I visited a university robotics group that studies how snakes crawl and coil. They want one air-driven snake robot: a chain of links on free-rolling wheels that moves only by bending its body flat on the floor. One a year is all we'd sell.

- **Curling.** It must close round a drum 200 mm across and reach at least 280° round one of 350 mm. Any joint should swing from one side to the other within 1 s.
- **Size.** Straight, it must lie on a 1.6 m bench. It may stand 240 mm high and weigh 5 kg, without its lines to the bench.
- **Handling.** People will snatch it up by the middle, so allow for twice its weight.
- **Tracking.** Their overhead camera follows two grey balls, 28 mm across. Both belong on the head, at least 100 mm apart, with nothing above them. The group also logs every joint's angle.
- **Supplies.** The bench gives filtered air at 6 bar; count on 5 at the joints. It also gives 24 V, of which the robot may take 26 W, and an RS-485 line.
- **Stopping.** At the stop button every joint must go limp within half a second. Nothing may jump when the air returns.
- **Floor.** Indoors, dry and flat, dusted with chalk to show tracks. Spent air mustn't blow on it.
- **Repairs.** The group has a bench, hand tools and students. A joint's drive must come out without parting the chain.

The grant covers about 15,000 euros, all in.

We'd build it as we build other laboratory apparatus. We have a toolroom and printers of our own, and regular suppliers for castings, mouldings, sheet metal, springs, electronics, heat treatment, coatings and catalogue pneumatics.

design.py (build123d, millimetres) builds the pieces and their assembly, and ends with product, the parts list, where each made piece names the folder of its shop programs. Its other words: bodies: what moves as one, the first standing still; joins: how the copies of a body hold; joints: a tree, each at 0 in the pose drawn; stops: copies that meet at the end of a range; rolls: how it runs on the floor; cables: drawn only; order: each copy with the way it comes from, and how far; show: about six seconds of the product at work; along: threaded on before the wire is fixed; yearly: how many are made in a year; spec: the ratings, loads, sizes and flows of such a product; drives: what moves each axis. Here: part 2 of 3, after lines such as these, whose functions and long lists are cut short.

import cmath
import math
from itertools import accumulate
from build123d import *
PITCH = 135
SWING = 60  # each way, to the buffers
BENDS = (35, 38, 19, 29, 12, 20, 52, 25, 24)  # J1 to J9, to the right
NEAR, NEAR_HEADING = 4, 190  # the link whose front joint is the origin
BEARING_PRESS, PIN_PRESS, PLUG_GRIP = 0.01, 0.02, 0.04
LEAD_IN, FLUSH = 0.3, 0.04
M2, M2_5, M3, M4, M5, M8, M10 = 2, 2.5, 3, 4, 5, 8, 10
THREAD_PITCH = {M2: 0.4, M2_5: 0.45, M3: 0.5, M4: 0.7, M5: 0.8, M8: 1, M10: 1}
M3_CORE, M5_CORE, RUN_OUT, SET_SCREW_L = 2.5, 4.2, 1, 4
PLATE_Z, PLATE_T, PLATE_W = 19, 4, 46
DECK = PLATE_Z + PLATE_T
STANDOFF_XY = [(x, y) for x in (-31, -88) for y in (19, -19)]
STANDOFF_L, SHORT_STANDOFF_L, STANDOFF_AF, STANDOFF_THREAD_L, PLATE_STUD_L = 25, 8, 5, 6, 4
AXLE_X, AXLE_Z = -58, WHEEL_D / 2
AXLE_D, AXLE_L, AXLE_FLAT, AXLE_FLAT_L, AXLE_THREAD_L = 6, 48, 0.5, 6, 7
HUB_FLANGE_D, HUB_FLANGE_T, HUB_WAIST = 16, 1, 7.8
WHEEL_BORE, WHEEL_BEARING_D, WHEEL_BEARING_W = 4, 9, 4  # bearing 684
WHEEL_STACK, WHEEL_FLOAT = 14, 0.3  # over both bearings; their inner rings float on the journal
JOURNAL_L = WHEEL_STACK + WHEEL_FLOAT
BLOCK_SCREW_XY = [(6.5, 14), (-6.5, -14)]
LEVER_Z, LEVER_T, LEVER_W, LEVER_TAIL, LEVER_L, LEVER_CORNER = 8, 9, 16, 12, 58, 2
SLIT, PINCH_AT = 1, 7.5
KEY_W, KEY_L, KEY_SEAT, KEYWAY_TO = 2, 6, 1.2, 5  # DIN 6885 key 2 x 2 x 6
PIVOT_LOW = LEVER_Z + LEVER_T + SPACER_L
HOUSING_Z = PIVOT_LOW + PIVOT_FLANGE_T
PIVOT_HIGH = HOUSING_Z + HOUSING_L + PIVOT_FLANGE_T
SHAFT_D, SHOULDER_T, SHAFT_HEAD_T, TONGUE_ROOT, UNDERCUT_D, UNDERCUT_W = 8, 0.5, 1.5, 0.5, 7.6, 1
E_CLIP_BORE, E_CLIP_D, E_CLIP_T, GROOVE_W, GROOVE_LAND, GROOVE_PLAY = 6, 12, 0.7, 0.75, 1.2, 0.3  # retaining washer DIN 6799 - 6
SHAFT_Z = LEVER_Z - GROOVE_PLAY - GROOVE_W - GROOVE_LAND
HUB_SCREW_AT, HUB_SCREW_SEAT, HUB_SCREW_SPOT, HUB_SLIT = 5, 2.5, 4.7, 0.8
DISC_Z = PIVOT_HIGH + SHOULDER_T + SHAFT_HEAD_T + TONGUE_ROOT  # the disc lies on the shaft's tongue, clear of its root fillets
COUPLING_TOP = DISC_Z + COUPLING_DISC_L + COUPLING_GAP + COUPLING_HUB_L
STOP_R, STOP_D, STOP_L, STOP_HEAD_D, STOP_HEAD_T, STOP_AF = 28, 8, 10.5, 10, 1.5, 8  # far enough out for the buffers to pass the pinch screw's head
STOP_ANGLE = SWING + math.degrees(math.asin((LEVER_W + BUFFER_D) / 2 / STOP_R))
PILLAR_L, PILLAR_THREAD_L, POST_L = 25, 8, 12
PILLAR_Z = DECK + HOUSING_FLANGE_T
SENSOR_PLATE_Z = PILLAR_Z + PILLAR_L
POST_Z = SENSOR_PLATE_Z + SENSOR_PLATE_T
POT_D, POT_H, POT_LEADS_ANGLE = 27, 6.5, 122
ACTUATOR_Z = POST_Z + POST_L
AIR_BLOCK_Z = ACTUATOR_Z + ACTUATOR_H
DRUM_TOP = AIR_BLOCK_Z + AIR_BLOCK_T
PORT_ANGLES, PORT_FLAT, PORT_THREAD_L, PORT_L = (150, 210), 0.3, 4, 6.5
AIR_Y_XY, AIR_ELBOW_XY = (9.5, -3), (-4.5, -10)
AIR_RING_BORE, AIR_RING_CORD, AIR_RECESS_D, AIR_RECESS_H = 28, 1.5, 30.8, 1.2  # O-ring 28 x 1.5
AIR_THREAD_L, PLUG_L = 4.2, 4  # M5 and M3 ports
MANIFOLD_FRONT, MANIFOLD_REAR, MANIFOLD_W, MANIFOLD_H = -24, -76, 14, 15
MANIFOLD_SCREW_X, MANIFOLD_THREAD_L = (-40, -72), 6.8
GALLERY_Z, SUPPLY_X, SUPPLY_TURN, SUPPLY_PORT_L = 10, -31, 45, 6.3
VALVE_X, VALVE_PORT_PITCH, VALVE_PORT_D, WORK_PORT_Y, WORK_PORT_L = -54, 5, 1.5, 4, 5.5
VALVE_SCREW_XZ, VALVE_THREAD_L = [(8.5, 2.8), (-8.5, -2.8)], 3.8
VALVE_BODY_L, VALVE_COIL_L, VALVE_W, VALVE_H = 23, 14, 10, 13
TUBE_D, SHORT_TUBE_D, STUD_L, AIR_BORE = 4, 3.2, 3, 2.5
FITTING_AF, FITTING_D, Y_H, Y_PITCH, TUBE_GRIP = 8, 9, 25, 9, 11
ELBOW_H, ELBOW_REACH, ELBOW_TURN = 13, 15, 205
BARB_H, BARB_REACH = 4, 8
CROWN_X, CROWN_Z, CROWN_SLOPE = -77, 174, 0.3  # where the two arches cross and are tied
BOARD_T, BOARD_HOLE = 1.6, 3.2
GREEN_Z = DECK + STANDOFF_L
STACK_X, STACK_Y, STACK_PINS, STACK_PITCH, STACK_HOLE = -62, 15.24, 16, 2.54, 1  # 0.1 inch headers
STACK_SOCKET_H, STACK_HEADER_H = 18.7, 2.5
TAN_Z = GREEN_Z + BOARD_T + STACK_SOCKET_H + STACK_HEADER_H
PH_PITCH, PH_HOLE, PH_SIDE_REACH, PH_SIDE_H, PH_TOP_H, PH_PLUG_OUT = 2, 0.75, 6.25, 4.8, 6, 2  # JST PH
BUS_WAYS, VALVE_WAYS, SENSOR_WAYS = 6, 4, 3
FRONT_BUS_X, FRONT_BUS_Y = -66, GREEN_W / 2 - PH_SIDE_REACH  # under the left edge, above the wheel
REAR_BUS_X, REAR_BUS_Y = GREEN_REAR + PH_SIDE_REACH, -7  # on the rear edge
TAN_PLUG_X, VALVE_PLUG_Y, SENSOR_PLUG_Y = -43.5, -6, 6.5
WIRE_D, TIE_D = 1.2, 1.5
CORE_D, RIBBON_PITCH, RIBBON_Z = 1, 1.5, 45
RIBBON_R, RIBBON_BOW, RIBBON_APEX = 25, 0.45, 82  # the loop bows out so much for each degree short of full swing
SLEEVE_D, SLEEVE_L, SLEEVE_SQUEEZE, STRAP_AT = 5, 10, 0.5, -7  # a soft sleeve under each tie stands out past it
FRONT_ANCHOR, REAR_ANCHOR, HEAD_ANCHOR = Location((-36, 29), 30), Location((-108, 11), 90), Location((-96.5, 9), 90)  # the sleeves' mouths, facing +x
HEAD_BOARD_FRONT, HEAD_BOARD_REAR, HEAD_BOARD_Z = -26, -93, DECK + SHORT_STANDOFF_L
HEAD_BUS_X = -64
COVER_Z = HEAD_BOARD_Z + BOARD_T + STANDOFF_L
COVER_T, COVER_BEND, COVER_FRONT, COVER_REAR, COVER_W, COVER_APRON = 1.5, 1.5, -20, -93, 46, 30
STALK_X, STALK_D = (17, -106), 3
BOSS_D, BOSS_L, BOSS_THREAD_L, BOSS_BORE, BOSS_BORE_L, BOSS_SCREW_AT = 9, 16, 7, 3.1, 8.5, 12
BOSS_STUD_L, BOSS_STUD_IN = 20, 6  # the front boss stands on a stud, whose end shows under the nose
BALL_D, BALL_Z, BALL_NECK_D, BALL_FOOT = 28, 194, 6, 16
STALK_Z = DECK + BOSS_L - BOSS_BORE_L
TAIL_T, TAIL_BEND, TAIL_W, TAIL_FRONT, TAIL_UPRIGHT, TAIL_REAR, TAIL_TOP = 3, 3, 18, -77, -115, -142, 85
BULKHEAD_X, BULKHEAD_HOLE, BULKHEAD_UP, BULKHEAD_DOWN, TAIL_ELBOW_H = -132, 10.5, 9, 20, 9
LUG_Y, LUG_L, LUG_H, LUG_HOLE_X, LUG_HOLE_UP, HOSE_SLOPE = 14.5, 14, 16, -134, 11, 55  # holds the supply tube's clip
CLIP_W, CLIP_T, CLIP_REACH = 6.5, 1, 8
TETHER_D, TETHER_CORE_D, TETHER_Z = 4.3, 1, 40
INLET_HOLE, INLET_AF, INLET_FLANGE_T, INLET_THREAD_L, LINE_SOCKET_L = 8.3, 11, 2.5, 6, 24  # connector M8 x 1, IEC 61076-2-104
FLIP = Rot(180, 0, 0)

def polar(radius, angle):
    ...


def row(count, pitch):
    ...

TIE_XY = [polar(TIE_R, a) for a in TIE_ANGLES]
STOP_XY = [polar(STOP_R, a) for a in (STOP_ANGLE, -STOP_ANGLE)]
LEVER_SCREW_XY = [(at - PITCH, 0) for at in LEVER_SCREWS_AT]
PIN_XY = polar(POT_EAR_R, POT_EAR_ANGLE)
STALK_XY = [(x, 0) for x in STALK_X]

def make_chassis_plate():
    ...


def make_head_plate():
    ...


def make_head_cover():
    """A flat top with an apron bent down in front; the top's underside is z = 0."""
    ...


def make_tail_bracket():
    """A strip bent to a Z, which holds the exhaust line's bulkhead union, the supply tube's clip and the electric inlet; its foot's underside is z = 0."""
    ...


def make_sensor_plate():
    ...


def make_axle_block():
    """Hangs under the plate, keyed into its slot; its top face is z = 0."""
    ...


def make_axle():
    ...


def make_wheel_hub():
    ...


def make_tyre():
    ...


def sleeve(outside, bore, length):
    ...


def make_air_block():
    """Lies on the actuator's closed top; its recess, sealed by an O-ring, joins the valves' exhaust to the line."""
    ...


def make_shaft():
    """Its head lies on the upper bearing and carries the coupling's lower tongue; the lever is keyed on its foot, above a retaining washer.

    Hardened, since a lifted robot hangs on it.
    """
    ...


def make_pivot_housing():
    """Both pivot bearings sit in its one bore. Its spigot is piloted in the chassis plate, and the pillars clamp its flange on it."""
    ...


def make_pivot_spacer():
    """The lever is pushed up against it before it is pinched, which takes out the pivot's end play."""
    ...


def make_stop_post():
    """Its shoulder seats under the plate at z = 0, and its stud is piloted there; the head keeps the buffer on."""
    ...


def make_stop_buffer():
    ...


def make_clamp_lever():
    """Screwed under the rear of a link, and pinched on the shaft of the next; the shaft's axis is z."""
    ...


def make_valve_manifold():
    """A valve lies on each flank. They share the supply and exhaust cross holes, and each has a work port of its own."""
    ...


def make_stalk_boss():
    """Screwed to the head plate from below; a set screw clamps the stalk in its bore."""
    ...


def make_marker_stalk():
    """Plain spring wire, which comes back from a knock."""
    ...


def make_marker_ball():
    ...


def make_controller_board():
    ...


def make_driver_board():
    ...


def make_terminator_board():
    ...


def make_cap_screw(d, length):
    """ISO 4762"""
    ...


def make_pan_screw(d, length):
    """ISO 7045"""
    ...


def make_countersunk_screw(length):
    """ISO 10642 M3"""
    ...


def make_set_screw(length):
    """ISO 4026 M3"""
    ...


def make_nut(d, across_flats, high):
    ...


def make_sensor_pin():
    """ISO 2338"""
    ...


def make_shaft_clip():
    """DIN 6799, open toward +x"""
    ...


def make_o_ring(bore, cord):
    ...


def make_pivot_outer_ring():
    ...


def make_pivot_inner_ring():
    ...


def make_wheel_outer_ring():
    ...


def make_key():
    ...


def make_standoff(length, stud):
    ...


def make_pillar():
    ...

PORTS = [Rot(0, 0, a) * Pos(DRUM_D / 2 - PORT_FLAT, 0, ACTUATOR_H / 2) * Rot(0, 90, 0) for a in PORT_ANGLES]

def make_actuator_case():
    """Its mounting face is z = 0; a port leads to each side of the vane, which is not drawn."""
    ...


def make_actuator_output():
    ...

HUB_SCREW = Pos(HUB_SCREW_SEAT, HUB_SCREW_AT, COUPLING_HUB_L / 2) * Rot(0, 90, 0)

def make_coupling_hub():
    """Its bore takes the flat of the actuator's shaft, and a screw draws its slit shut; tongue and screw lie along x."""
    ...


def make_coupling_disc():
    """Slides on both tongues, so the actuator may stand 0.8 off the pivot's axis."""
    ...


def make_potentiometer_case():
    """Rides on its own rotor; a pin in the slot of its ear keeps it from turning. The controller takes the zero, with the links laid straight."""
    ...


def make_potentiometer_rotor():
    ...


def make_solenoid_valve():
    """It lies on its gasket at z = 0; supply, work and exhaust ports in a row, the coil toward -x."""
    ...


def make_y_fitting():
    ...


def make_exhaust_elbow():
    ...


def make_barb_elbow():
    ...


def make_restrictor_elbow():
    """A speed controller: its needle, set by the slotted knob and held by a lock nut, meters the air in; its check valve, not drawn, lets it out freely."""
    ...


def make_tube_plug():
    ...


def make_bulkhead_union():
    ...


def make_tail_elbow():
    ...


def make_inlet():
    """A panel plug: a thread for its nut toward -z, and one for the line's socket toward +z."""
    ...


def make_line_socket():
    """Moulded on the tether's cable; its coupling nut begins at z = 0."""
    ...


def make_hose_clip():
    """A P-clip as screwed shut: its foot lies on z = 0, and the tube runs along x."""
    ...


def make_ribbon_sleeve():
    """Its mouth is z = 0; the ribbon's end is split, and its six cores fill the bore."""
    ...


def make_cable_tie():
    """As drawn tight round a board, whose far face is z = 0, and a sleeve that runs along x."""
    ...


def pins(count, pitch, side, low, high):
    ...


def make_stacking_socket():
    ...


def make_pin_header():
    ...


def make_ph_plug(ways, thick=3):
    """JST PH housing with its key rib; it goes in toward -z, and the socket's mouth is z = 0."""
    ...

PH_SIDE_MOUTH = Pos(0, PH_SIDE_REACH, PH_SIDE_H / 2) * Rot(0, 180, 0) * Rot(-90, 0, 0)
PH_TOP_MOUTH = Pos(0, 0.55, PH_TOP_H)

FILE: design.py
def make_ph_socket(ways, side_entry=False):
    """JST PH header, its pins in a row along x through the board at z = 0."""
    length = ways * PH_PITCH + 1.9
    with BuildPart() as socket:
        with Locations((0, -1.35 if side_entry else -1.7, 0)):
            Box(length, *((PH_SIDE_REACH + 1.35, PH_SIDE_H) if side_entry else (4.5, PH_TOP_H)), align=(Align.CENTER, Align.MIN, Align.MIN))
        add(pins(ways, PH_PITCH, 0.5, -BOARD_T - 1, 0))
        with Locations(PH_SIDE_MOUTH if side_entry else PH_TOP_MOUTH):
            add(make_ph_plug(ways, 3 - PLUG_GRIP), mode=Mode.SUBTRACT)
    return socket.part


# ==== Where each piece sits

def link_frames():
    frames = {NEAR: Rot(0, 0, NEAR_HEADING)}
    for k in range(NEAR - 1, -1, -1):
        frames[k] = frames[k + 1] * Rot(0, 0, -BENDS[k]) * Pos(PITCH, 0, 0)
    for k in range(NEAR + 1, len(BENDS) + 1):
        frames[k] = frames[k - 1] * Pos(-PITCH, 0, 0) * Rot(0, 0, BENDS[k - 1])
    return [frames[k] for k in sorted(frames)]


LINK = link_frames()
ALL = range(len(LINK))
HEAD, FIRST, BODY, LEADING, MIDDLE, TAIL = ALL[:1], ALL[1:2], ALL[1:], ALL[:-1], ALL[1:-1], ALL[-1:]

REAR = Pos(-PITCH, 0, 0)
WHEELS = [Pos(AXLE_X, side * AXLE_L / 2, AXLE_Z) * Rot(-90 * side, 0, 0) for side in (1, -1)]
BEARINGS = [wheel * Pos(0, 0, z) for wheel in WHEELS for z in (0, WHEEL_STACK - WHEEL_BEARING_W)]
VALVES = [Pos(VALVE_X, side * MANIFOLD_W / 2, DECK + GALLERY_Z) * Rot(-90 * side, 0, 0) for side in (1, -1)]
PIVOTS = [Pos(0, 0, PIVOT_LOW), Pos(0, 0, PIVOT_HIGH) * FLIP]
HUB = REAR * Pos(0, 0, COUPLING_TOP) * FLIP
POT = Pos(0, 0, COUPLING_TOP + POT_H / 2)
STOPS = [Rot(0, 0, a) * Pos(STOP_R, 0, PLATE_Z) for a in (STOP_ANGLE, -STOP_ANGLE)]
EXHAUST_Y = Pos(*AIR_Y_XY, DRUM_TOP)
EXHAUST_ELBOW = Pos(*AIR_ELBOW_XY, DRUM_TOP) * Rot(0, 0, ELBOW_TURN)
SUPPLY_Y = Pos(SUPPLY_X, 0, DECK + MANIFOLD_H) * Rot(0, 0, SUPPLY_TURN)
RESTRICTORS = [Pos(0, 0, ACTUATOR_Z) * port for port in PORTS]
BARBS = [Pos(x, y, DECK + MANIFOLD_H) * Rot(0, 0, turn) for x, y, turn in ((VALVE_X, WORK_PORT_Y, 20), (VALVE_X, -WORK_PORT_Y, -20), (VALVE_X - VALVE_PORT_PITCH, 0, -100))]
BUS_SOCKETS = [Pos(FRONT_BUS_X, FRONT_BUS_Y, GREEN_Z) * Rot(0, 180, 0), Pos(REAR_BUS_X, REAR_BUS_Y, GREEN_Z) * Rot(0, 0, 90) * Rot(0, 180, 0)]
HEAD_SOCKET = Pos(HEAD_BUS_X, REAR_BUS_Y, HEAD_BOARD_Z + BOARD_T) * Rot(0, 0, 90)
FRONT_SLEEVE, REAR_SLEEVE = [anchor * Pos(0, 0, GREEN_Z - SLEEVE_D / 2) * Rot(0, 90, 0) for anchor in (FRONT_ANCHOR, REAR_ANCHOR)]
HEAD_SLEEVE = HEAD_ANCHOR * Pos(0, 0, HEAD_BOARD_Z + BOARD_T + SLEEVE_D / 2) * Rot(0, 90, 0)
VALVE_SOCKET, SENSOR_SOCKET = [Pos(TAN_PLUG_X, y, TAN_Z + BOARD_T) * Rot(0, 0, 90) for y in (VALVE_PLUG_Y, SENSOR_PLUG_Y)]
BULKHEAD = Pos(BULKHEAD_X, 0, TAIL_TOP)
INLET = Pos(TAIL_UPRIGHT - TAIL_T, 0, TETHER_Z) * Rot(0, -90, 0) * Rot(0, 0, 90)
LINE_SOCKET = INLET * Pos(0, 0, INLET_FLANGE_T + 1)
CLIP = Pos(LUG_HOLE_X, LUG_Y + TAIL_T, TAIL_TOP + LUG_HOLE_UP) * Rot(-90, 0, 0) * Rot(0, 0, 180 - HOSE_SLOPE)
Y_FRONT, Y_REAR = [Pos(side * (Y_PITCH + 0.2) / 2, 0, Y_H) for side in (1, -1)]


def at(places, z, turn=Location()):
    return [Pos(x, y, z) * turn for x, y in places]


# The links that carry a piece, and its places on each
PLACES = {
    "Head plate": (HEAD, [Pos(0, 0, PLATE_Z)]),
    "Chassis plate": (BODY, [Pos(0, 0, PLATE_Z)]),
    "Axle block": (ALL, [Pos(AXLE_X, 0, PLATE_Z)]),
    "Axle block screw": (ALL, at([(AXLE_X + x, y) for x, y in BLOCK_SCREW_XY], DECK)),
    "Axle": (ALL, [Pos(AXLE_X, 0, AXLE_Z) * Rot(90, 0, 0)]),
    "Axle set screw": (ALL, [Pos(AXLE_X + AXLE_D / 2 - AXLE_FLAT + 6, 0, AXLE_Z) * Rot(0, 90, 0)]),
    "Wheel hub": (ALL, WHEELS),
    "Tyre": (ALL, [wheel * Pos(0, 0, HUB_FLANGE_T) for wheel in WHEELS]),
    "Wheel bearing outer ring": (ALL, BEARINGS),
    "Wheel bearing inner ring": (ALL, BEARINGS),
    "Wheel screw": (ALL, [wheel * Pos(0, 0, JOURNAL_L) for wheel in WHEELS]),
    "Clamp lever": (LEADING, [REAR * Pos(0, 0, LEVER_Z)]),
    "Lever screw": (LEADING, at(LEVER_SCREW_XY, DECK)),
    "Pinch screw": (LEADING, [REAR * Pos(-PINCH_AT, -LEVER_W / 2, LEVER_Z + LEVER_T / 2) * Rot(90, 0, 0)]),
    "Key": (LEADING, [REAR * Pos(SHAFT_D / 2 - KEY_SEAT, 0, LEVER_Z + LEVER_T / 2) * Rot(0, 90, 0)]),
    "Shaft": (LEADING, [REAR * Pos(0, 0, SHAFT_Z)]),
    "Shaft clip": (LEADING, [REAR * Pos(0, 0, SHAFT_Z + GROOVE_LAND)]),
    "Pivot bearing inner ring": (LEADING, [REAR * pivot for pivot in PIVOTS]),
    "Pivot spacer": (LEADING, [REAR * Pos(0, 0, LEVER_Z + LEVER_T)]),
    "Coupling hub": (LEADING, [HUB]),
    "Coupling disc": (LEADING, [REAR * Pos(0, 0, DISC_Z)]),
    "Coupling screw": (LEADING, [HUB * HUB_SCREW]),
    "Potentiometer rotor": (LEADING, [REAR * POT]),
    "Actuator output": (LEADING, [REAR * Pos(0, 0, ACTUATOR_Z)]),
    "Pivot bearing outer ring": (BODY, PIVOTS),
    "Pivot housing": (BODY, [Pos(0, 0, HOUSING_Z)]),
    "Stop post": (BODY, STOPS),
    "Stop buffer": (BODY, [stop * Pos(0, 0, -STOP_L) for stop in STOPS]),
    "Stop nut": (BODY, at(STOP_XY, DECK)),
    "Pillar": (BODY, at(TIE_XY, PILLAR_Z)),
    "Pillar screw": (BODY, at(TIE_XY, PLATE_Z + FLUSH, FLIP)),
    "Sensor plate": (BODY, [Pos(0, 0, SENSOR_PLATE_Z)]),
    "Sensor pin": (BODY, at([PIN_XY], SENSOR_PLATE_Z)),
    "Potentiometer case": (BODY, [POT]),
    "Actuator post": (BODY, at(TIE_XY, POST_Z)),
    "Actuator case": (BODY, [Pos(0, 0, ACTUATOR_Z)]),
    "Air block": (BODY, [Pos(0, 0, AIR_BLOCK_Z)]),
    "Air block O-ring": (BODY, [Pos(0, 0, AIR_BLOCK_Z + AIR_RECESS_H / 2)]),
    "Tie screw": (BODY, at(TIE_XY, DRUM_TOP)),
    "Passage plug": (BODY, [Pos(MANIFOLD_FRONT, 0, DECK + GALLERY_Z) * Rot(0, 90, 0)]),
    "Y fitting": (BODY, [EXHAUST_Y, SUPPLY_Y]),
    "Exhaust elbow": (BODY, [EXHAUST_ELBOW]),
    "Restrictor elbow": (BODY, RESTRICTORS),
    "Valve manifold": (BODY, [Pos(0, 0, DECK)]),
    "Manifold screw": (BODY, at([(x, 0) for x in MANIFOLD_SCREW_X], PLATE_Z, FLIP)),
    "Solenoid valve": (BODY, VALVES),
    "Valve screw": (BODY, [valve * place for valve in VALVES for place in at(VALVE_SCREW_XZ, VALVE_H)]),
    "Barb elbow": (BODY, BARBS),
    "Standoff": (BODY, at(STANDOFF_XY, DECK)),
    "Controller board": (BODY, [Pos(0, 0, GREEN_Z)]),
    "Board screw": (BODY, at(STANDOFF_XY, GREEN_Z + BOARD_T)),
    "Stacking socket": (BODY, at([(STACK_X, STACK_Y), (STACK_X, -STACK_Y)], GREEN_Z + BOARD_T)),
    "Pin header": (BODY, at([(STACK_X, STACK_Y), (STACK_X, -STACK_Y)], TAN_Z - STACK_HEADER_H)),
    "Driver board": (BODY, [Pos(0, 0, TAN_Z)]),
    "Bus socket": (BODY, BUS_SOCKETS),
    "Bus plug": (BODY, [socket * PH_SIDE_MOUTH for socket in BUS_SOCKETS]),
    "Front sleeve": (BODY, [FRONT_SLEEVE]),
    "Front tie": (BODY, [FRONT_ANCHOR * Pos(STRAP_AT, 0, GREEN_Z + BOARD_T)]),
    "Rear sleeve": (MIDDLE, [REAR_SLEEVE]),
    "Rear tie": (MIDDLE, [REAR_ANCHOR * Pos(STRAP_AT, 0, GREEN_Z + BOARD_T)]),
    "Valve socket": (BODY, [VALVE_SOCKET]),
    "Valve plug": (BODY, [VALVE_SOCKET * PH_TOP_MOUTH]),
    "Sensor socket": (BODY, [SENSOR_SOCKET]),
    "Sensor plug": (BODY, [SENSOR_SOCKET * PH_TOP_MOUTH]),
    "Tube plug": (FIRST, [EXHAUST_Y * Y_FRONT, SUPPLY_Y * Y_REAR]),
    "Short standoff": (HEAD, at(STANDOFF_XY, DECK)),
    "Terminator board": (HEAD, [Pos(0, 0, HEAD_BOARD_Z)]),
    "Head socket": (HEAD, [HEAD_SOCKET]),
    "Head plug": (HEAD, [HEAD_SOCKET * PH_SIDE_MOUTH]),
    "Head sleeve": (HEAD, [HEAD_SLEEVE]),
    "Head tie": (HEAD, [HEAD_ANCHOR * Pos(STRAP_AT, 0, HEAD_BOARD_Z) * FLIP]),
    "Cover standoff": (HEAD, at(STANDOFF_XY, HEAD_BOARD_Z + BOARD_T)),
    "Head cover": (HEAD, [Pos(0, 0, COVER_Z)]),
    "Cover screw": (HEAD, at(STANDOFF_XY, COVER_Z + COVER_T)),
    "Stalk boss": (HEAD, at(STALK_XY, DECK)),
    "Boss stud": (HEAD, at(STALK_XY[:1], DECK + BOSS_STUD_IN - BOSS_STUD_L, FLIP)),
    "Boss nut": (HEAD, at(STALK_XY[:1], PLATE_Z, FLIP)),
    "Boss screw": (HEAD, at(STALK_XY[1:], PLATE_Z + FLUSH, FLIP)),
    "Stalk screw": (HEAD, [Pos(x, -STALK_D / 2 - SET_SCREW_L, DECK + BOSS_SCREW_AT) * Rot(90, 0, 0) for x in STALK_X]),
    "Marker stalk": (HEAD, at(STALK_XY, STALK_Z)),
    "Marker ball": (HEAD, at(STALK_XY, BALL_Z)),
    "Tail bracket": (TAIL, [Pos(0, 0, DECK)]),
    "Tail screw": (TAIL, at(LEVER_SCREW_XY, DECK + TAIL_T)),
    "Tail nut": (TAIL, at(LEVER_SCREW_XY, PLATE_Z, FLIP)),
    "Bulkhead union": (TAIL, [BULKHEAD]),
    "Bulkhead nut": (TAIL, [BULKHEAD * Pos(0, 0, -TAIL_T) * FLIP]),
    "Tail elbow": (TAIL, [BULKHEAD * Pos(0, 0, -BULKHEAD_DOWN)]),
    "Hose clip": (TAIL, [CLIP]),
    "Clip screw": (TAIL, [CLIP * Pos(0, 0, 2 * CLIP_T)]),
    "Clip nut": (TAIL, [CLIP * Pos(0, 0, -TAIL_T) * FLIP]),
    "Inlet": (TAIL, [INLET]),
    "Inlet nut": (TAIL, [INLET * Pos(0, 0, -TAIL_T) * FLIP]),
    "Line socket": (TAIL, [LINE_SOCKET]),
}


def copies(name, piece):
    links, places = PLACES[name]
    return [LINK[k] * place * piece for k in links for place in places]


def named(name, k):
    """The names of a piece's copies on link k."""
    links, places = PLACES[name]
    return [f"{name}-{links.index(k) * len(places) + n + 1}" for n in range(len(places))] if k in links else []


def point(k, place):
    return [round(v, 3) for v in (LINK[k] * place).position]


def heading(k, way, place=Location()):
    return [round(v, 4) for v in ((LINK[k] * place * Pos(*way)).position - (LINK[k] * place).position).normalized()]


if __name__ == "__main__":
    assembly = Compound(children=[
        *copies("Head plate", make_head_plate()),  # Head plate
        *copies("Chassis plate", make_chassis_plate()),  # Chassis plate
        *copies("Axle block", make_axle_block()),  # Axle block
        *copies("Axle block screw", make_cap_screw(M3, 10)),  # Axle block screw
        *copies("Axle", make_axle()),  # Axle
        *copies("Axle set screw", make_set_screw(6)),  # Axle set screw
        *copies("Wheel hub", make_wheel_hub()),  # Wheel hub
        *copies("Tyre", make_tyre()),  # Tyre
        *copies("Wheel bearing outer ring", make_wheel_outer_ring()),  # Wheel bearing outer ring
        *copies("Wheel bearing inner ring", sleeve(5.6, WHEEL_BORE, WHEEL_BEARING_W)),  # Wheel bearing inner ring
        *copies("Wheel screw", make_pan_screw(M2_5, 6)),  # Wheel screw
        *copies("Clamp lever", make_clamp_lever()),  # Clamp lever
        *copies("Lever screw", make_cap_screw(M3, 10)),  # Lever screw
        *copies("Pinch screw", make_cap_screw(M3, 16)),  # Pinch screw
        *copies("Key", make_key()),  # Key
        *copies("Shaft", make_shaft()),  # Shaft
        *copies("Shaft clip", make_shaft_clip()),  # Shaft clip
        *copies("Pivot bearing inner ring", make_pivot_inner_ring()),  # Pivot bearing inner ring
        *copies("Pivot spacer", make_pivot_spacer()),  # Pivot spacer
        *copies("Coupling hub", make_coupling_hub()),  # Coupling hub
        *copies("Coupling disc", make_coupling_disc()),  # Coupling disc
        *copies("Coupling screw", make_cap_screw(M2_5, 8)),  # Coupling screw
        *copies("Potentiometer rotor", make_potentiometer_rotor()),  # Potentiometer rotor
        *copies("Actuator output", make_actuator_output()),  # Actuator output
        *copies("Pivot bearing outer ring", make_pivot_outer_ring()),  # Pivot bearing outer ring
        *copies("Pivot housing", make_pivot_housing()),  # Pivot housing
        *copies("Stop post", make_stop_post()),  # Stop post
        *copies("Stop buffer", make_stop_buffer()),  # Stop buffer
        *copies("Stop nut", make_nut(M5, 8, 4.7)),  # Stop nut
        *copies("Pillar", make_pillar()),  # Pillar
        *copies("Pillar screw", make_countersunk_screw(16)),  # Pillar screw
        *copies("Sensor plate", make_sensor_plate()),  # Sensor plate
        *copies("Sensor pin", make_sensor_pin()),  # Sensor pin
        *copies("Potentiometer case", make_potentiometer_case()),  # Potentiometer case
        *copies("Actuator post", make_standoff(POST_L, STANDOFF_THREAD_L)),  # Actuator post
        *copies("Actuator case", make_actuator_case()),  # Actuator case
        *copies("Air block", make_air_block()),  # Air block
        *copies("Air block O-ring", make_o_ring(AIR_RING_BORE, AIR_RING_CORD)),  # Air block O-ring
        *copies("Tie screw", make_pan_screw(M3, 25)),  # Tie screw
        *copies("Passage plug", make_set_screw(PLUG_L)),  # Passage plug
        *copies("Y fitting", make_y_fitting()),  # Y fitting
        *copies("Exhaust elbow", make_exhaust_elbow()),  # Exhaust elbow
        *copies("Restrictor elbow", make_restrictor_elbow()),  # Restrictor elbow
        *copies("Valve manifold", make_valve_manifold()),  # Valve manifold
        *copies("Manifold screw", make_cap_screw(M3, 10)),  # Manifold screw
        *copies("Solenoid valve", make_solenoid_valve()),  # Solenoid valve
        *copies("Valve screw", make_pan_screw(M2, 16)),  # Valve screw
        *copies("Barb elbow", make_barb_elbow()),  # Barb elbow
        *copies("Standoff", make_standoff(STANDOFF_L, PLATE_STUD_L)),  # Standoff
        *copies("Controller board", make_controller_board()),  # Controller board
        *copies("Board screw", make_pan_screw(M3, 6)),  # Board screw
        *copies("Stacking socket", make_stacking_socket()),  # Stacking socket
        *copies("Pin header", make_pin_header()),  # Pin header
        *copies("Driver board", make_driver_board()),  # Driver board
        *copies("Bus socket", make_ph_socket(BUS_WAYS, side_entry=True)),  # Bus socket
        *copies("Bus plug", make_ph_plug(BUS_WAYS)),  # Bus plug
        *copies("Front sleeve", make_ribbon_sleeve()),  # Front sleeve
        *copies("Front tie", make_cable_tie()),  # Front tie
        *copies("Rear sleeve", make_ribbon_sleeve()),  # Rear sleeve
        *copies("Rear tie", make_cable_tie()),  # Rear tie
        *copies("Valve socket", make_ph_socket(VALVE_WAYS)),  # Valve socket
        *copies("Valve plug", make_ph_plug(VALVE_WAYS)),  # Valve plug
        *copies("Sensor socket", make_ph_socket(SENSOR_WAYS)),  # Sensor socket
        *copies("Sensor plug", make_ph_plug(SENSOR_WAYS)),  # Sensor plug
        *copies("Tube plug", make_tube_plug()),  # Tube plug
        *copies("Short standoff", make_standoff(SHORT_STANDOFF_L, PLATE_STUD_L)),  # Short standoff
        *copies("Terminator board", make_terminator_board()),  # Terminator board
        *copies("Head socket", make_ph_socket(BUS_WAYS, side_entry=True)),  # Head socket
        *copies("Head plug", make_ph_plug(BUS_WAYS)),  # Head plug
        *copies("Head sleeve", make_ribbon_sleeve()),  # Head sleeve
        *copies("Head tie", make_cable_tie()),  # Head tie
        *copies("Cover standoff", make_standoff(STANDOFF_L, STANDOFF_THREAD_L)),  # Cover standoff
        *copies("Head cover", make_head_cover()),  # Head cover
        *copies("Cover screw", make_pan_screw(M3, 6)),  # Cover screw
        *copies("Stalk boss", make_stalk_boss()),  # Stalk boss
        *copies("Boss stud", make_set_screw(BOSS_STUD_L)),  # Boss stud
        *copies("Boss nut", make_nut(M3, 5.5, 2.4)),  # Boss nut
        *copies("Boss screw", make_countersunk_screw(10)),  # Boss screw
        *copies("Stalk screw", make_set_screw(SET_SCREW_L)),  # Stalk screw
        *copies("Marker stalk", make_marker_stalk()),  # Marker stalk
        *copies("Marker ball", make_marker_ball()),  # Marker ball
        *copies("Tail bracket", make_tail_bracket()),  # Tail bracket
        *copies("Tail screw", make_cap_screw(M3, 12)),  # Tail screw
        *copies("Tail nut", make_nut(M3, 5.5, 2.4)),  # Tail nut
        *copies("Bulkhead union", make_bulkhead_union()),  # Bulkhead union
        *copies("Bulkhead nut", make_nut(M10, 12, 3)),  # Bulkhead nut
        *copies("Tail elbow", make_tail_elbow()),  # Tail elbow
        *copies("Hose clip", make_hose_clip()),  # Hose clip
        *copies("Clip screw", make_pan_screw(M3, 8)),  # Clip screw
        *copies("Clip nut", make_nut(M3, 5.5, 2.4)),  # Clip nut
        *copies("Inlet", make_inlet()),  # Inlet
        *copies("Inlet nut", make_nut(M8, INLET_AF, 2.8)),  # Inlet nut
        *copies("Line socket", make_line_socket()),  # Line socket
    ])


# ==== The product

UP, DOWN, FORE, AFT, LEFT, RIGHT = (0, 0, 1), (0, 0, -1), (1, 0, 0), (-1, 0, 0), (0, 1, 0), (0, -1, 0)
SIDES = ("left", "right")
LINK_NAMES = ["head", *[f"link {k}" for k in MIDDLE], "tail"]
SPINNING = ("Wheel hub", "Tyre", "Wheel bearing outer ring")

# The actuator sweeps 1.2 cm3 a radian and is tried on the bench to leak under 0.3 l/min. Its valves are normally closed: both chambers stand vented, and a joint is driven
# by filling one through its speed controller, set to 3 l/min, while the other empties through its check valve. At 180 degrees a second that leaves 0.5 N m at mid stroke.
AIR_BAR, TOP_BAR, TORQUE_PER_BAR = 5, 6, 0.098
JOINT_SPEED = 180  # the most that the controller asks


def made(name, material, finish, **more):
    return {name: {"folder": name.lower().replace(" ", "_"), "material": material, "finish": finish, **more}}


def unit(bought, finish, material, grams, *threads):
    return {"bought": bought, "finish": finish, "material": material, "grams": grams, **({"threads": list(threads)} if threads else {})}


def thread(male, d, start, end, place=Location()):
    ends = [[round(v, 3) for v in (place * Pos(0, 0, z)).position] for z in (start, end)]
    return {"male": male, "d": d, "pitch": THREAD_PITCH[d], "from": ends[0], "to": ends[1]}


def standoff(length, stud, grams):
    return unit(f"hexagon standoff M3 x {length}, male-female, stud {stud}", "nickel", "brass", grams, thread(True, M3, 0, -stud), thread(False, M3, length, length - STANDOFF_THREAD_L))


ALUMINIUM, SHEET = "aluminium 6061-T6", "aluminium 5052-H32"
STAINLESS, SHAFT_STEEL, SPRING_WIRE = "stainless steel 303", "stainless steel 420", "stainless spring steel 301"
TAN = "#d99a58"
PIVOT_BEARING = "flanged ball bearing F698ZZ 8 x 19 x 6"
POTENTIOMETER = "hollow-shaft conductive-plastic potentiometer 10 k, 6 mm bore, with torque ear"
ACTUATOR = "single-vane rotary air actuator, 42 mm body, 180 degrees, 0.49 N m at 5 bar, 6 mm shaft"

pieces = {
    **made("Head plate", ALUMINIUM, "aluminium"),
    **made("Chassis plate", ALUMINIUM, "aluminium"),
    **made("Head cover", SHEET, "#7d7774 paint"),
    **made("Tail bracket", SHEET, "aluminium"),
    **made("Sensor plate", ALUMINIUM, "aluminium"),
    **made("Axle block", ALUMINIUM, "aluminium"),
    **made("Axle", STAINLESS, "stainless steel"),
    **made("Wheel hub", ALUMINIUM, "aluminium"),
    **made("Tyre", "TPU", "#d8562c plastic"),
    **made("Clamp lever", ALUMINIUM, "aluminium"),
    **made("Shaft", SHAFT_STEEL, "stainless steel"),
    **made("Pivot housing", ALUMINIUM, "aluminium"),
    **made("Pivot spacer", "brass C360", "brass"),
    **made("Stop post", STAINLESS, "stainless steel"),
    **made("Stop buffer", "TPU", "black plastic"),
    **made("Air block", ALUMINIUM, "aluminium"),
    **made("Valve manifold", ALUMINIUM, "aluminium"),
    **made("Stalk boss", ALUMINIUM, "aluminium"),
    **made("Marker stalk", SPRING_WIRE, "stainless steel"),
    **made("Marker ball", "acetal (POM)", "#b4b4bc plastic"),
    **made("Controller board", "FR4", "#1f6b45 plastic"),
    **made("Driver board", "FR4", f"{TAN} plastic"),
    **made("Terminator board", "FR4", f"{TAN} plastic"),
    # Every screw in the wheels, joints and chassis is set in medium thread locker
    **{name: {"bought": "ISO4762 M3x10"} for name in ("Axle block screw", "Lever screw", "Manifold screw")},
    **{name: {"bought": "ISO7045 M3x6"} for name in ("Board screw", "Cover screw")},
    **{name: {"bought": "ISO4032 M3"} for name in ("Boss nut", "Clip nut", "Tail nut")},
    **{f"Wheel bearing {ring} ring": {"bought": "BEARING 684"} for ring in ("outer", "inner")},
    "Pillar screw": {"bought": "ISO10642 M3x16"},
    "Boss screw": {"bought": "ISO10642 M3x10"},
    "Boss stud": {"bought": "ISO4026 M3x20"},
    "Stalk screw": {"bought": "ISO4026 M3x4"},
    "Coupling screw": {"bought": "ISO4762 M2.5x8"},
    "Tail screw": {"bought": "ISO4762 M3x12"},
    "Pinch screw": {"bought": "ISO4762 M3x16"},
    "Stop nut": {"bought": "ISO4032 M5"},
    "Shaft clip": {"bought": "DIN6799 6"},
    "Tie screw": {"bought": "ISO7045 M3x25"},
    "Clip screw": {"bought": "ISO7045 M3x8"},
    "Wheel screw": {"bought": "ISO7045 M2.5x6"},
    "Valve screw": {"bought": "ISO7045 M2x16"},
    "Axle set screw": {"bought": "ISO4026 M3x6"},
    "Passage plug": {"bought": "ISO4026 M3x4"},  # set in thread sealant
    "Sensor pin": {"bought": "ISO2338 2x8"},
    "Air block O-ring": {"bought": "ORING 28x1.5"},
    "Actuator case": unit(ACTUATOR, "aluminium", ALUMINIUM, 62, *[thread(False, M3, 0, -PORT_THREAD_L, port) for port in PORTS]),
    "Actuator output": unit(ACTUATOR, "stainless steel", STAINLESS, 8),
    "Coupling hub": unit("clamp hub of Oldham coupling 15 mm, 6 mm D bore, 1.6 N m", "aluminium", ALUMINIUM, 2.5,
                         thread(False, M2_5, -HUB_SCREW_SEAT - HUB_SLIT / 2, -8, HUB_SCREW)),
    "Coupling disc": unit("disc of Oldham coupling 15 mm, 1.6 N m", "black plastic", "acetal (POM)", 0.9),
    "Key": unit("parallel key DIN 6885 A 2 x 2 x 6", "steel", "steel C45", 0.2),
    "Pivot bearing outer ring": unit(PIVOT_BEARING, "steel", "bearing steel 100Cr6", 5.4),
    "Pivot bearing inner ring": unit(PIVOT_BEARING, "steel", "bearing steel 100Cr6", 3),
    "Potentiometer case": unit(POTENTIOMETER, "black plastic", "PBT-GF30", 7),
    "Potentiometer rotor": unit(POTENTIOMETER, "black plastic", "PBT-GF30", 1),
    "Solenoid valve": unit("3/2 solenoid valve 10 mm, normally closed, 24 V 1 W, 7 bar, with gasket and flying leads", "#e6e3dc plastic", "PBT-GF30", 13),
    "Y fitting": unit("push-in branch Y fitting M5 for 4 mm tube, with gasket", "#dedbd0 plastic", "PBT-GF30", 4.5, thread(True, M5, 0, -STUD_L)),
    "Exhaust elbow": unit("push-in swivel elbow M5 for 3.2 mm tube, with gasket", "#dedbd0 plastic", "PBT-GF30", 3.2, thread(True, M5, 0, -STUD_L)),
    "Barb elbow": unit("swivel barb elbow M3 for 3.2 mm tube, with gasket", "nickel", "brass", 1.3, thread(True, M3, 0, -STUD_L)),
    "Restrictor elbow": unit("one-way speed controller, meter-in, adjustable 0 to 20 l/min, swivel barb elbow M3 for 3.2 mm tube, with gasket", "nickel", "brass", 3,
                             thread(True, M3, 0, -STUD_L)),
    "Tube plug": unit("blanking plug for 4 mm push-in fitting", "white plastic", "PP", 0.3),
    "Bulkhead union": unit("push-in bulkhead union M10 x 1 for 4 mm tube", "nickel", "brass", 13, thread(True, M10, 0, -BULKHEAD_DOWN)),
    "Bulkhead nut": unit("lock nut M10 x 1, 12 across flats", "nickel", "brass", 1.2, thread(False, M10, 0, 3)),
    "Tail elbow": unit("plug-in elbow for 4 mm tube", "black plastic", "PBT-GF30", 2),
    "Hose clip": unit("P-clip for 4 mm tube, M3 hole", "black plastic", "PA6", 0.3),
    "Inlet": unit("panel connector M8, male, 6 poles, 30 V 1.5 A, with leads", "nickel", "brass", 6,
                  thread(True, M8, 0, -INLET_THREAD_L), thread(True, M8, INLET_FLANGE_T, INLET_FLANGE_T + INLET_THREAD_L + 1)),
    "Inlet nut": unit("lock nut M8 x 1, 11 across flats", "nickel", "brass", 1.3, thread(False, M8, 0, 2.8)),
    "Line socket": unit("cable connector M8, female, 6 poles, 30 V 1.5 A, moulded on", "light grey plastic", "PA6", 5, thread(False, M8, 0, INLET_THREAD_L)),
    **{f"{name} tie": unit("cable tie 2.5 mm", "white plastic", "PA6", 0.2) for name in ("Front", "Rear", "Head")},
    **{f"{name} sleeve": unit("silicone cable sleeve 3 x 5 x 10", "black rubber", "silicone", 0.15) for name in ("Front", "Rear", "Head")},
    "Pillar": unit(f"hexagon standoff M3 x {PILLAR_L}, female-female", "nickel", "brass", 4,
                   thread(False, M3, 0, PILLAR_THREAD_L), thread(False, M3, PILLAR_L, PILLAR_L - PILLAR_THREAD_L)),
    "Actuator post": standoff(POST_L, STANDOFF_THREAD_L, 2.2),
    "Standoff": standoff(STANDOFF_L, PLATE_STUD_L, 4.5),
    "Cover standoff": standoff(STANDOFF_L, STANDOFF_THREAD_L, 4.5),
    "Short standoff": standoff(SHORT_STANDOFF_L, PLATE_STUD_L, 1.5),
    "Stacking socket": unit("elevated socket strip 1 x 16, 2.54 mm", "black plastic", "PBT-GF30", 3),
    "Pin header": unit("pin header 1 x 16, 2.54 mm", "black plastic", "PBT-GF30", 1),
    **{f"{name} socket": unit(f"JST PH header {kind}, 2 A", "white plastic", "PA6", 0.4)
       for name, kind in (("Bus", "S6B-PH-K"), ("Head", "S6B-PH-K"), ("Valve", "B4B-PH-K"), ("Sensor", "B3B-PH-K"))},
    **{f"{name} plug": unit(f"JST PH plug PHR-{ways}, 2 A", "white plastic", "PA6", 0.3)
       for name, ways in (("Bus", BUS_WAYS), ("Head", BUS_WAYS), ("Valve", VALVE_WAYS), ("Sensor", SENSOR_WAYS))},
}


def half(names, side):
    return names[:len(names) // 2] if side == 0 else names[len(names) // 2:]


bodies = {LINK_NAMES[k]: [c for name in PLACES if name not in SPINNING for c in named(name, k)] for k in ALL}
bodies |= {f"{LINK_NAMES[k]} {SIDES[s]} wheel": [c for name in SPINNING for c in half(named(name, k), s)] for k in ALL for s in (0, 1)}


def joined(first, second, how):
    """On each link, every copy of the first piece with its share of the second."""
    pairs = []
    for k in ALL:
        ones, others = named(first, k), named(second, k)
        pairs += [[one, others[n * len(others) // len(ones)], how] for n, one in enumerate(ones) if others]
    return pairs

joins = [
    *joined("Tyre", "Wheel hub", "press"),  # stretched over the hub's knurl
    *joined("Wheel bearing outer ring", "Wheel hub", "press"),
    *joined("Pivot bearing outer ring", "Pivot housing", "press"),
    *joined("Stop buffer", "Stop post", "press"),
    *joined("Sensor pin", "Sensor plate", "press"),
    *joined("Marker ball", "Marker stalk", "press"),
    *joined("Clamp lever", "Shaft", "clamp"),
    *joined("Coupling hub", "Actuator output", "clamp"),
    *[pair for name, board in (("Front", "Controller"), ("Rear", "Controller"), ("Head", "Terminator"))
      for other in (f"{board} board", f"{name} sleeve") for pair in joined(f"{name} tie", other, "tie")],
    *joined("Stacking socket", "Controller board", "solder"),
    *joined("Bus socket", "Controller board", "solder"),
    *joined("Pin header", "Driver board", "solder"),
    *joined("Valve socket", "Driver board", "solder"),
    *joined("Sensor socket", "Driver board", "solder"),
    *joined("Head socket", "Terminator board", "solder"),
    # These are plugged in and come out by hand: spring contacts, friction locks and the fittings' collets hold them
    *joined("Pin header", "Stacking socket", "press"),
    *[pair for name in ("Bus", "Head", "Valve", "Sensor") for pair in joined(f"{name} plug", f"{name} socket", "press")],
    *joined("Tube plug", "Y fitting", "press"),
    *joined("Tail elbow", "Bulkhead union", "press"),
]

# A positive value bends a joint further to the right. No joint has a brake: with its valves off both chambers vent, and within 0.1 s it is limp.
joints = [{"name": f"J{k}", "type": "hinge", "on": LINK_NAMES[k - 1], "moves": LINK_NAMES[k], "at": point(k, Pos(0, 0, DECK)), "axis": UP,
           "range": [-SWING - BENDS[k - 1], SWING - BENDS[k - 1]]} for k in BODY]
joints += [{"name": f"{LINK_NAMES[k]} {SIDES[s]} wheel", "type": "hinge", "on": LINK_NAMES[k], "moves": f"{LINK_NAMES[k]} {SIDES[s]} wheel",
            "at": point(k, WHEELS[s]), "axis": heading(k, LEFT)} for k in ALL for s in (0, 1)]

stops = [{"joint": f"J{k}", "at": side * SWING - BENDS[k - 1], "between": [*named("Clamp lever", k - 1), buffer]}
         for k in BODY for side, buffer in zip((-1, 1), named("Stop buffer", k))]

drives = [{"joint": f"J{k}", "by": named("Actuator case", k) + named("Actuator output", k - 1), "rated": round(AIR_BAR * TORQUE_PER_BAR, 2),
           "peak": round(TOP_BAR * TORQUE_PER_BAR, 2), "speed": JOINT_SPEED, "brake": False} for k in BODY]


def via(k, x, y, z, way):
    return [LINK_NAMES[k], point(k, Pos(x, y, z)), heading(k, way)]


def leaves(k, mouth, depth=0, across=0):
    """Out of a mouth that faces +z, from so deep inside it."""
    return [[LINK_NAMES[k], point(k, mouth * Pos(across, 0, z)), heading(k, UP, mouth)] for z in sorted({-depth, 0})]


def enters(k, mouth, depth=0, across=0):
    return [[LINK_NAMES[k], point(k, mouth * Pos(across, 0, z)), heading(k, DOWN, mouth)] for z in sorted({-depth, 0}, reverse=True)]


def cable(d, finish, *through):
    return {"d": d, "finish": finish, "through": list(through)}


BLACK, CLEAR, RIBBON = "black rubber", "#dcdcd2 plastic", "#343a52 plastic"
RED, WHITE, BLUE, TWINE = "#a82a22 plastic", "white plastic", "#3a56b4 plastic", "white twine"
BARB_TIP, ELBOW_MOUTH = Pos(BARB_REACH, 0, BARB_H) * Rot(0, 90, 0), Pos(ELBOW_REACH, 0, ELBOW_H) * Rot(0, 90, 0)
PLUG_BACK = Pos(0, 0, PH_PLUG_OUT)
RISE = 45  # the supply tube stands straight until it is past the actuator


def crown_tie(k):
    wide, high = TUBE_D + TIE_D / 2, (TUBE_D + TIE_D) / 2 + 0.5
    return cable(TIE_D, TWINE, via(k, CROWN_X + 4, -7, CROWN_Z + high + 2, (-0.5, 1, -0.4)), via(k, CROWN_X + 1, wide, CROWN_Z, DOWN), via(k, CROWN_X, 0, CROWN_Z - high, RIGHT),
                 via(k, CROWN_X - 1, -wide, CROWN_Z, UP), via(k, CROWN_X - 4, 7, CROWN_Z + high + 2, (-0.5, 1, 0.4)))


def arches(k):
    """Supply (black) and collected exhaust (translucent), from link k to the next."""
    return [
        cable(TUBE_D, BLACK, *leaves(k, SUPPLY_Y * Y_FRONT, TUBE_GRIP), *leaves(k, SUPPLY_Y * Y_FRONT * Pos(0, 0, RISE)), via(k, CROWN_X, TUBE_D / 2, CROWN_Z, (-1, 0, CROWN_SLOPE)),
              *enters(k + 1, SUPPLY_Y * Y_REAR * Pos(0, 0, RISE - 15)), *enters(k + 1, SUPPLY_Y * Y_REAR, TUBE_GRIP)),
        cable(TUBE_D, CLEAR, *leaves(k, EXHAUST_Y * Y_REAR, TUBE_GRIP), via(k, CROWN_X, -TUBE_D / 2, CROWN_Z, (-1, 0, -CROWN_SLOPE)), *enters(k + 1, EXHAUST_Y * Y_FRONT, TUBE_GRIP)),
        crown_tie(k),
    ]


def short_tubes(k):
    """Each valve to its chamber, and both valves' exhaust to the air block."""
    work = [cable(SHORT_TUBE_D, CLEAR, *leaves(k, barb * BARB_TIP), via(k, -34, side * 11, 42, (1, side * 0.2, 0)), via(k, -21.4, side * 12.4, 55, UP), *enters(k, port * BARB_TIP))
            for side, barb, port in zip((1, -1), BARBS, RESTRICTORS)]
    return [*work, cable(SHORT_TUBE_D, CLEAR, *leaves(k, BARBS[2] * BARB_TIP), via(k, -60, -19, 42.5, (0.1, -1, 0.1)), via(k, -54, -31, 56, (0.4, -0.1, 1)), via(k, -39, -26, 90, (0.4, 0.2, 1)),
                         *enters(k, EXHAUST_ELBOW * ELBOW_MOUTH, TUBE_GRIP))]


def ribbon(k):
    """Six cores from link k to the next, on edge round the left of the joint; they flex only in the free loop between the two sleeves."""
    bend, cores = BENDS[k], []
    socket, mouth, z = (HEAD_SOCKET, HEAD_SLEEVE, (HEAD_SLEEVE.position.Z + RIBBON_Z) / 2) if k in HEAD else (BUS_SOCKETS[1], REAR_SLEEVE, RIBBON_Z)
    angle, reach = RIBBON_APEX - bend / 3, RIBBON_R + RIBBON_BOW * (SWING - bend)
    for step, height, seat in zip(row(BUS_WAYS, PH_PITCH), row(BUS_WAYS, RIBBON_PITCH), (0, 60, 300, 120, 240, 180)):
        start, end = [(place * Pos(step, 0, 0) * PH_SIDE_MOUTH * PLUG_BACK).position for place in (socket, BUS_SOCKETS[0])]
        apex = via(k + 1, *polar(reach, angle), z + height, (*polar(1, angle + 90), 0))
        turn = 4 - height / 2
        cores.append(cable(CORE_D, RIBBON, via(k, *start, AFT), *leaves(k, mouth * Pos(*polar(CORE_D, seat)), SLEEVE_L), apex,
                           *enters(k + 1, FRONT_SLEEVE * Pos(*polar(CORE_D, seat)), SLEEVE_L), via(k + 1, end.X + turn, end.Y + turn, end.Z, AFT), via(k + 1, *end, RIGHT)))
    return cores


def leads(k):
    """The flying leads of both valves and of the potentiometer, to their plugs on the driver board."""
    coil, top, level = VALVE_X - VALVE_BODY_L / 2 - VALVE_COIL_L, TAN_Z + BOARD_T + PH_TOP_H + PH_PLUG_OUT, DECK + GALLERY_Z
    x, ways, wires = TAN_PLUG_X - 0.55, row(VALVE_WAYS, PH_PITCH), []
    for n, finish in enumerate((WHITE, BLUE)):
        wires.append(cable(WIRE_D, finish, via(k, coil, 10.5 + 2 * n, level, AFT), via(k, -90, 11.5 + 2 * n, level + 1, (-1, 0.3, 0.2)), via(k, -96.5 + 1.5 * n, 22, 40, (0, 1, 1)),
                           via(k, -91 + n, 27.5, 50 - 1.5 * n, (1, 0, 0.7)), via(k, -80, 26, 51.5 - 1.5 * n, FORE), via(k, -64, 25 + 1.2 * n, 52 - 1.2 * n, FORE),
                           via(k, -53 + 2 * n, 24, 66, (0.1, -0.15, 1)), via(k, -51 + 2 * n, 14, 81, (0.1, -1, 0.7)), via(k, x - 2, VALVE_PLUG_Y + ways[2 + n] + 6, top + 6, (0.3, -1, 0)),
                           via(k, x, VALVE_PLUG_Y + ways[2 + n], top, DOWN)))
    for n, finish in enumerate((RED, BLACK)):
        wires.append(cable(WIRE_D, finish, via(k, coil, -11 - 2 * n, level, AFT), via(k, -88 - 2 * n, -3, level - 2, LEFT), via(k, -82.5, 17, 28 + 2 * n, (0.3, 1, 0)),
                           via(k, -74, 24, 29 + 2 * n, FORE), via(k, -36, 24.5, 29 + 2 * n, FORE), via(k, -22.5 - 1.5 * n, 24, 44, UP), via(k, -40 - 1.5 * n, 22, 76, (-0.3, -0.3, 1)),
                           via(k, -40 - 1.5 * n, 2, top + 12, (-0.4, -1, 0)), via(k, x, VALVE_PLUG_Y + ways[n], top, DOWN)))
    outlet = POT * Rot(0, 0, POT_LEADS_ANGLE) * Pos(POT_D / 2 + 1.5, 0) * Rot(0, 90, 0) * Rot(0, 0, 90)
    for step, finish in zip(row(SENSOR_WAYS, PH_PITCH), (WHITE, RED, WHITE)):
        wires.append(cable(WIRE_D, finish, *leaves(k, outlet, 0, 0.8 * step), via(k, -16 - step, 23, 66, (-0.5, 0.3, 1)), via(k, -26 - step, 20, 83, (-0.8, -0.5, 1)),
                           via(k, x + 6, SENSOR_PLUG_Y + step + 3, top + 7, (-1, -0.5, 0)), via(k, x, SENSOR_PLUG_Y + step, top, DOWN)))
    return wires


def tether(k):
    """Air, exhaust and the six-core line trail from the tail to the bench. A clip grips the air tube, and the line unplugs at the inlet."""
    plug, clip = BUS_SOCKETS[1] * PH_SIDE_MOUTH * PLUG_BACK, CLIP * Pos(CLIP_W / 2, CLIP_REACH, TUBE_D / 2 + CLIP_T) * Rot(0, 90, 0)
    return [
        cable(TUBE_D, BLACK, *leaves(k, SUPPLY_Y * Y_FRONT, TUBE_GRIP), *leaves(k, SUPPLY_Y * Y_FRONT * Pos(0, 0, RISE)), via(k, -22, 6, 142, UP), via(k, -56, 10, CROWN_Z, AFT),
              via(k, -102, 18, 151, (-0.7, 0, -0.8)), *leaves(k, clip, CLIP_W), via(k, -280, 50, TUBE_D / 2, (-1, 0.2, 0)), via(k, -400, 110, TUBE_D / 2, (-1, 0.8, 0))),
        cable(TUBE_D, CLEAR, *leaves(k, EXHAUST_Y * Y_REAR, TUBE_GRIP), via(k, CROWN_X + 12, -TUBE_D / 2, CROWN_Z - 4, AFT), *enters(k, BULKHEAD * Pos(0, 0, BULKHEAD_UP), TUBE_GRIP)),
        cable(TUBE_D, CLEAR, *leaves(k, BULKHEAD * Pos(-ELBOW_REACH, 0, -BULKHEAD_DOWN - TAIL_ELBOW_H) * Rot(0, -90, 0), TUBE_GRIP),
              via(k, -270, 25, TUBE_D / 2, (-1, 0.2, 0)), via(k, -410, 85, TUBE_D / 2, (-1, 0.8, 0))),
        *[cable(TETHER_CORE_D, WHITE, *leaves(k, plug, 0, step), via(k, *(INLET * Pos(*polar(1.7, angle), -INLET_THREAD_L)).position, AFT))
          for step, angle in zip(row(BUS_WAYS, PH_PITCH), (180, 240, 120, 300, 60, 0))],
        cable(TETHER_D, WHITE, *leaves(k, LINE_SOCKET * Pos(0, 0, LINE_SOCKET_L), 5), via(k, -250, 5, TETHER_D / 2, (-1, 0.1, 0)), via(k, -420, 65, TETHER_D / 2, (-1, 0.8, 0))),
    ]


# Air: the bench's 5 micron filter, regulator (6 bar, for 5 across a vane) and dump valve feed each manifold by the black tube; the translucent tube takes all exhaust back.
# A joint takes 1.3 l/min in the gait; with all nine at 1.5 l/min, 5.3 bar is left at J1 behind 3 m of the same 4 mm tube. With the valves off, air on or off moves nothing.
# 24 V rail: 1.1 A at most from a bench supply limited to 1.5 A, through its stop button, which also opens the dump valve; cores 1, 2 (plus) and 3, 4 (0 V) of tether, inlet and ribbons, 1.5 A each.
# 5 V rail: 30 mA a link, from a 78M05 on each controller board.
# Bus: RS-485 from the host, cores 5 and 6, to a MAX485 on each controller board; the terminator board in the head ends it.
# Valves, two a joint, 24 V, 42 mA each: a BC337 with flyback diode on the driver board, behind a 74HC123 watchdog; white and blue, red and black leads to the valve plug.
# Potentiometer, one a joint: 5 V, wiper and 0 V by three leads to the sensor plug, and through the headers to the controller's ADC.
cables = [*[c for k in MIDDLE for c in arches(k)], *[c for k in BODY for c in short_tubes(k) + leads(k)], *[c for k in LEADING for c in ribbon(k)], *tether(TAIL[0])]


def put(k, names, way=None, travel=20, frame=Location()):
    names = named(names, k) if isinstance(names, str) else names
    return {"put": names, **({"from": heading(k, way, frame), "travel": travel} if way else {})}


def each(k, name, travel=20, way=UP):
    """One step a copy, each along its own axis."""
    return [put(k, [copy], way, travel, place) for copy, place in zip(named(name, k), PLACES[name][1])]


def group(name, k, *steps):
    return {"group": f"{name} {k}", "steps": list(steps)}


def fit(k, name, way=None, travel=20, frame=Location()):
    return put(k, [f"@{name} {k}"], way, travel, frame)


def running_gear(k):
    groups = []
    for s, wheel in enumerate(WHEELS):
        hub, tyre, outer, inner = (half(named(name, k), s) for name in ("Wheel hub", "Tyre", "Wheel bearing outer ring", "Wheel bearing inner ring"))
        groups.append(group(f"{SIDES[s]} wheel", k, put(k, hub), put(k, tyre, UP, 20, wheel), put(k, [outer[0], inner[0]], DOWN, 10, wheel), put(k, [outer[1], inner[1]], UP, 10, wheel)))
    return [*groups, group("running gear", k, put(k, "Axle block"), put(k, "Axle", LEFT, 65), put(k, "Axle set screw", FORE, 10),
                           fit(k, "left wheel", LEFT), fit(k, "right wheel", RIGHT), *each(k, "Wheel screw", 10))]


def joint_groups(k):
    """The shaft, the coupling and the actuator's output turn with the link ahead."""
    ahead = k - 1
    outer, inner = named("Pivot bearing outer ring", k), named("Pivot bearing inner ring", ahead)
    return [
        *[group(f"{side} stop", k, put(k, [post]), put(k, [buffer], UP, 25)) for side, post, buffer in zip(SIDES, named("Stop post", k), named("Stop buffer", k))],
        group("pivot", k, put(k, "Pivot housing"), put(k, [outer[0], inner[0]], DOWN, 10), put(k, [outer[1], inner[1]], UP, 10)),
        group("sensor plate", k, put(k, "Sensor plate"), put(k, "Sensor pin", UP, 10)),
        group("actuator", k, put(k, named("Actuator case", k) + named("Actuator output", ahead)), *each(k, "Restrictor elbow", 10),
              put(k, named("Potentiometer case", k) + named("Potentiometer rotor", ahead), DOWN), put(ahead, "Coupling hub", DOWN, 10), *each(ahead, "Coupling screw", 15)),
        group("air block", k, put(k, "Air block"), put(k, "Air block O-ring", DOWN, 10), each(k, "Y fitting", 10)[0], put(k, "Exhaust elbow", UP, 10)),
    ]


def hinge(ahead):
    """The shaft goes down through both bearings, and takes the lever of the link ahead from below."""
    return [put(ahead, "Shaft", UP, 45), put(ahead, "Pivot spacer", DOWN, 15), put(ahead, "Key", FORE, 10), put(ahead, "Clamp lever", DOWN, 15),
            put(ahead, "Shaft clip", AFT, 12), put(ahead, "Pinch screw", RIGHT, 20)]


def drive(k):
    """The actuator comes last, and lifts off again with its potentiometer after three screws."""
    return [put(k - 1, "Coupling disc", UP, 25), fit(k, "actuator", UP, 30), fit(k, "air block", UP), put(k, "Tie screw", UP, 55)]


def controls(k):
    return [
        group("valves", k, put(k, "Valve manifold"), *each(k, "Passage plug", 10), put(k, "Barb elbow", UP, 10), each(k, "Y fitting", 10)[1],
              *each(k, "Solenoid valve", 10), *each(k, "Valve screw")),
        group("controller", k, put(k, "Controller board"), put(k, "Bus socket", DOWN, 10), put(k, "Stacking socket", UP, 10)),
        group("driver", k, put(k, "Driver board"), put(k, "Pin header", DOWN, 10), put(k, named("Valve socket", k) + named("Sensor socket", k), UP, 10)),
    ]
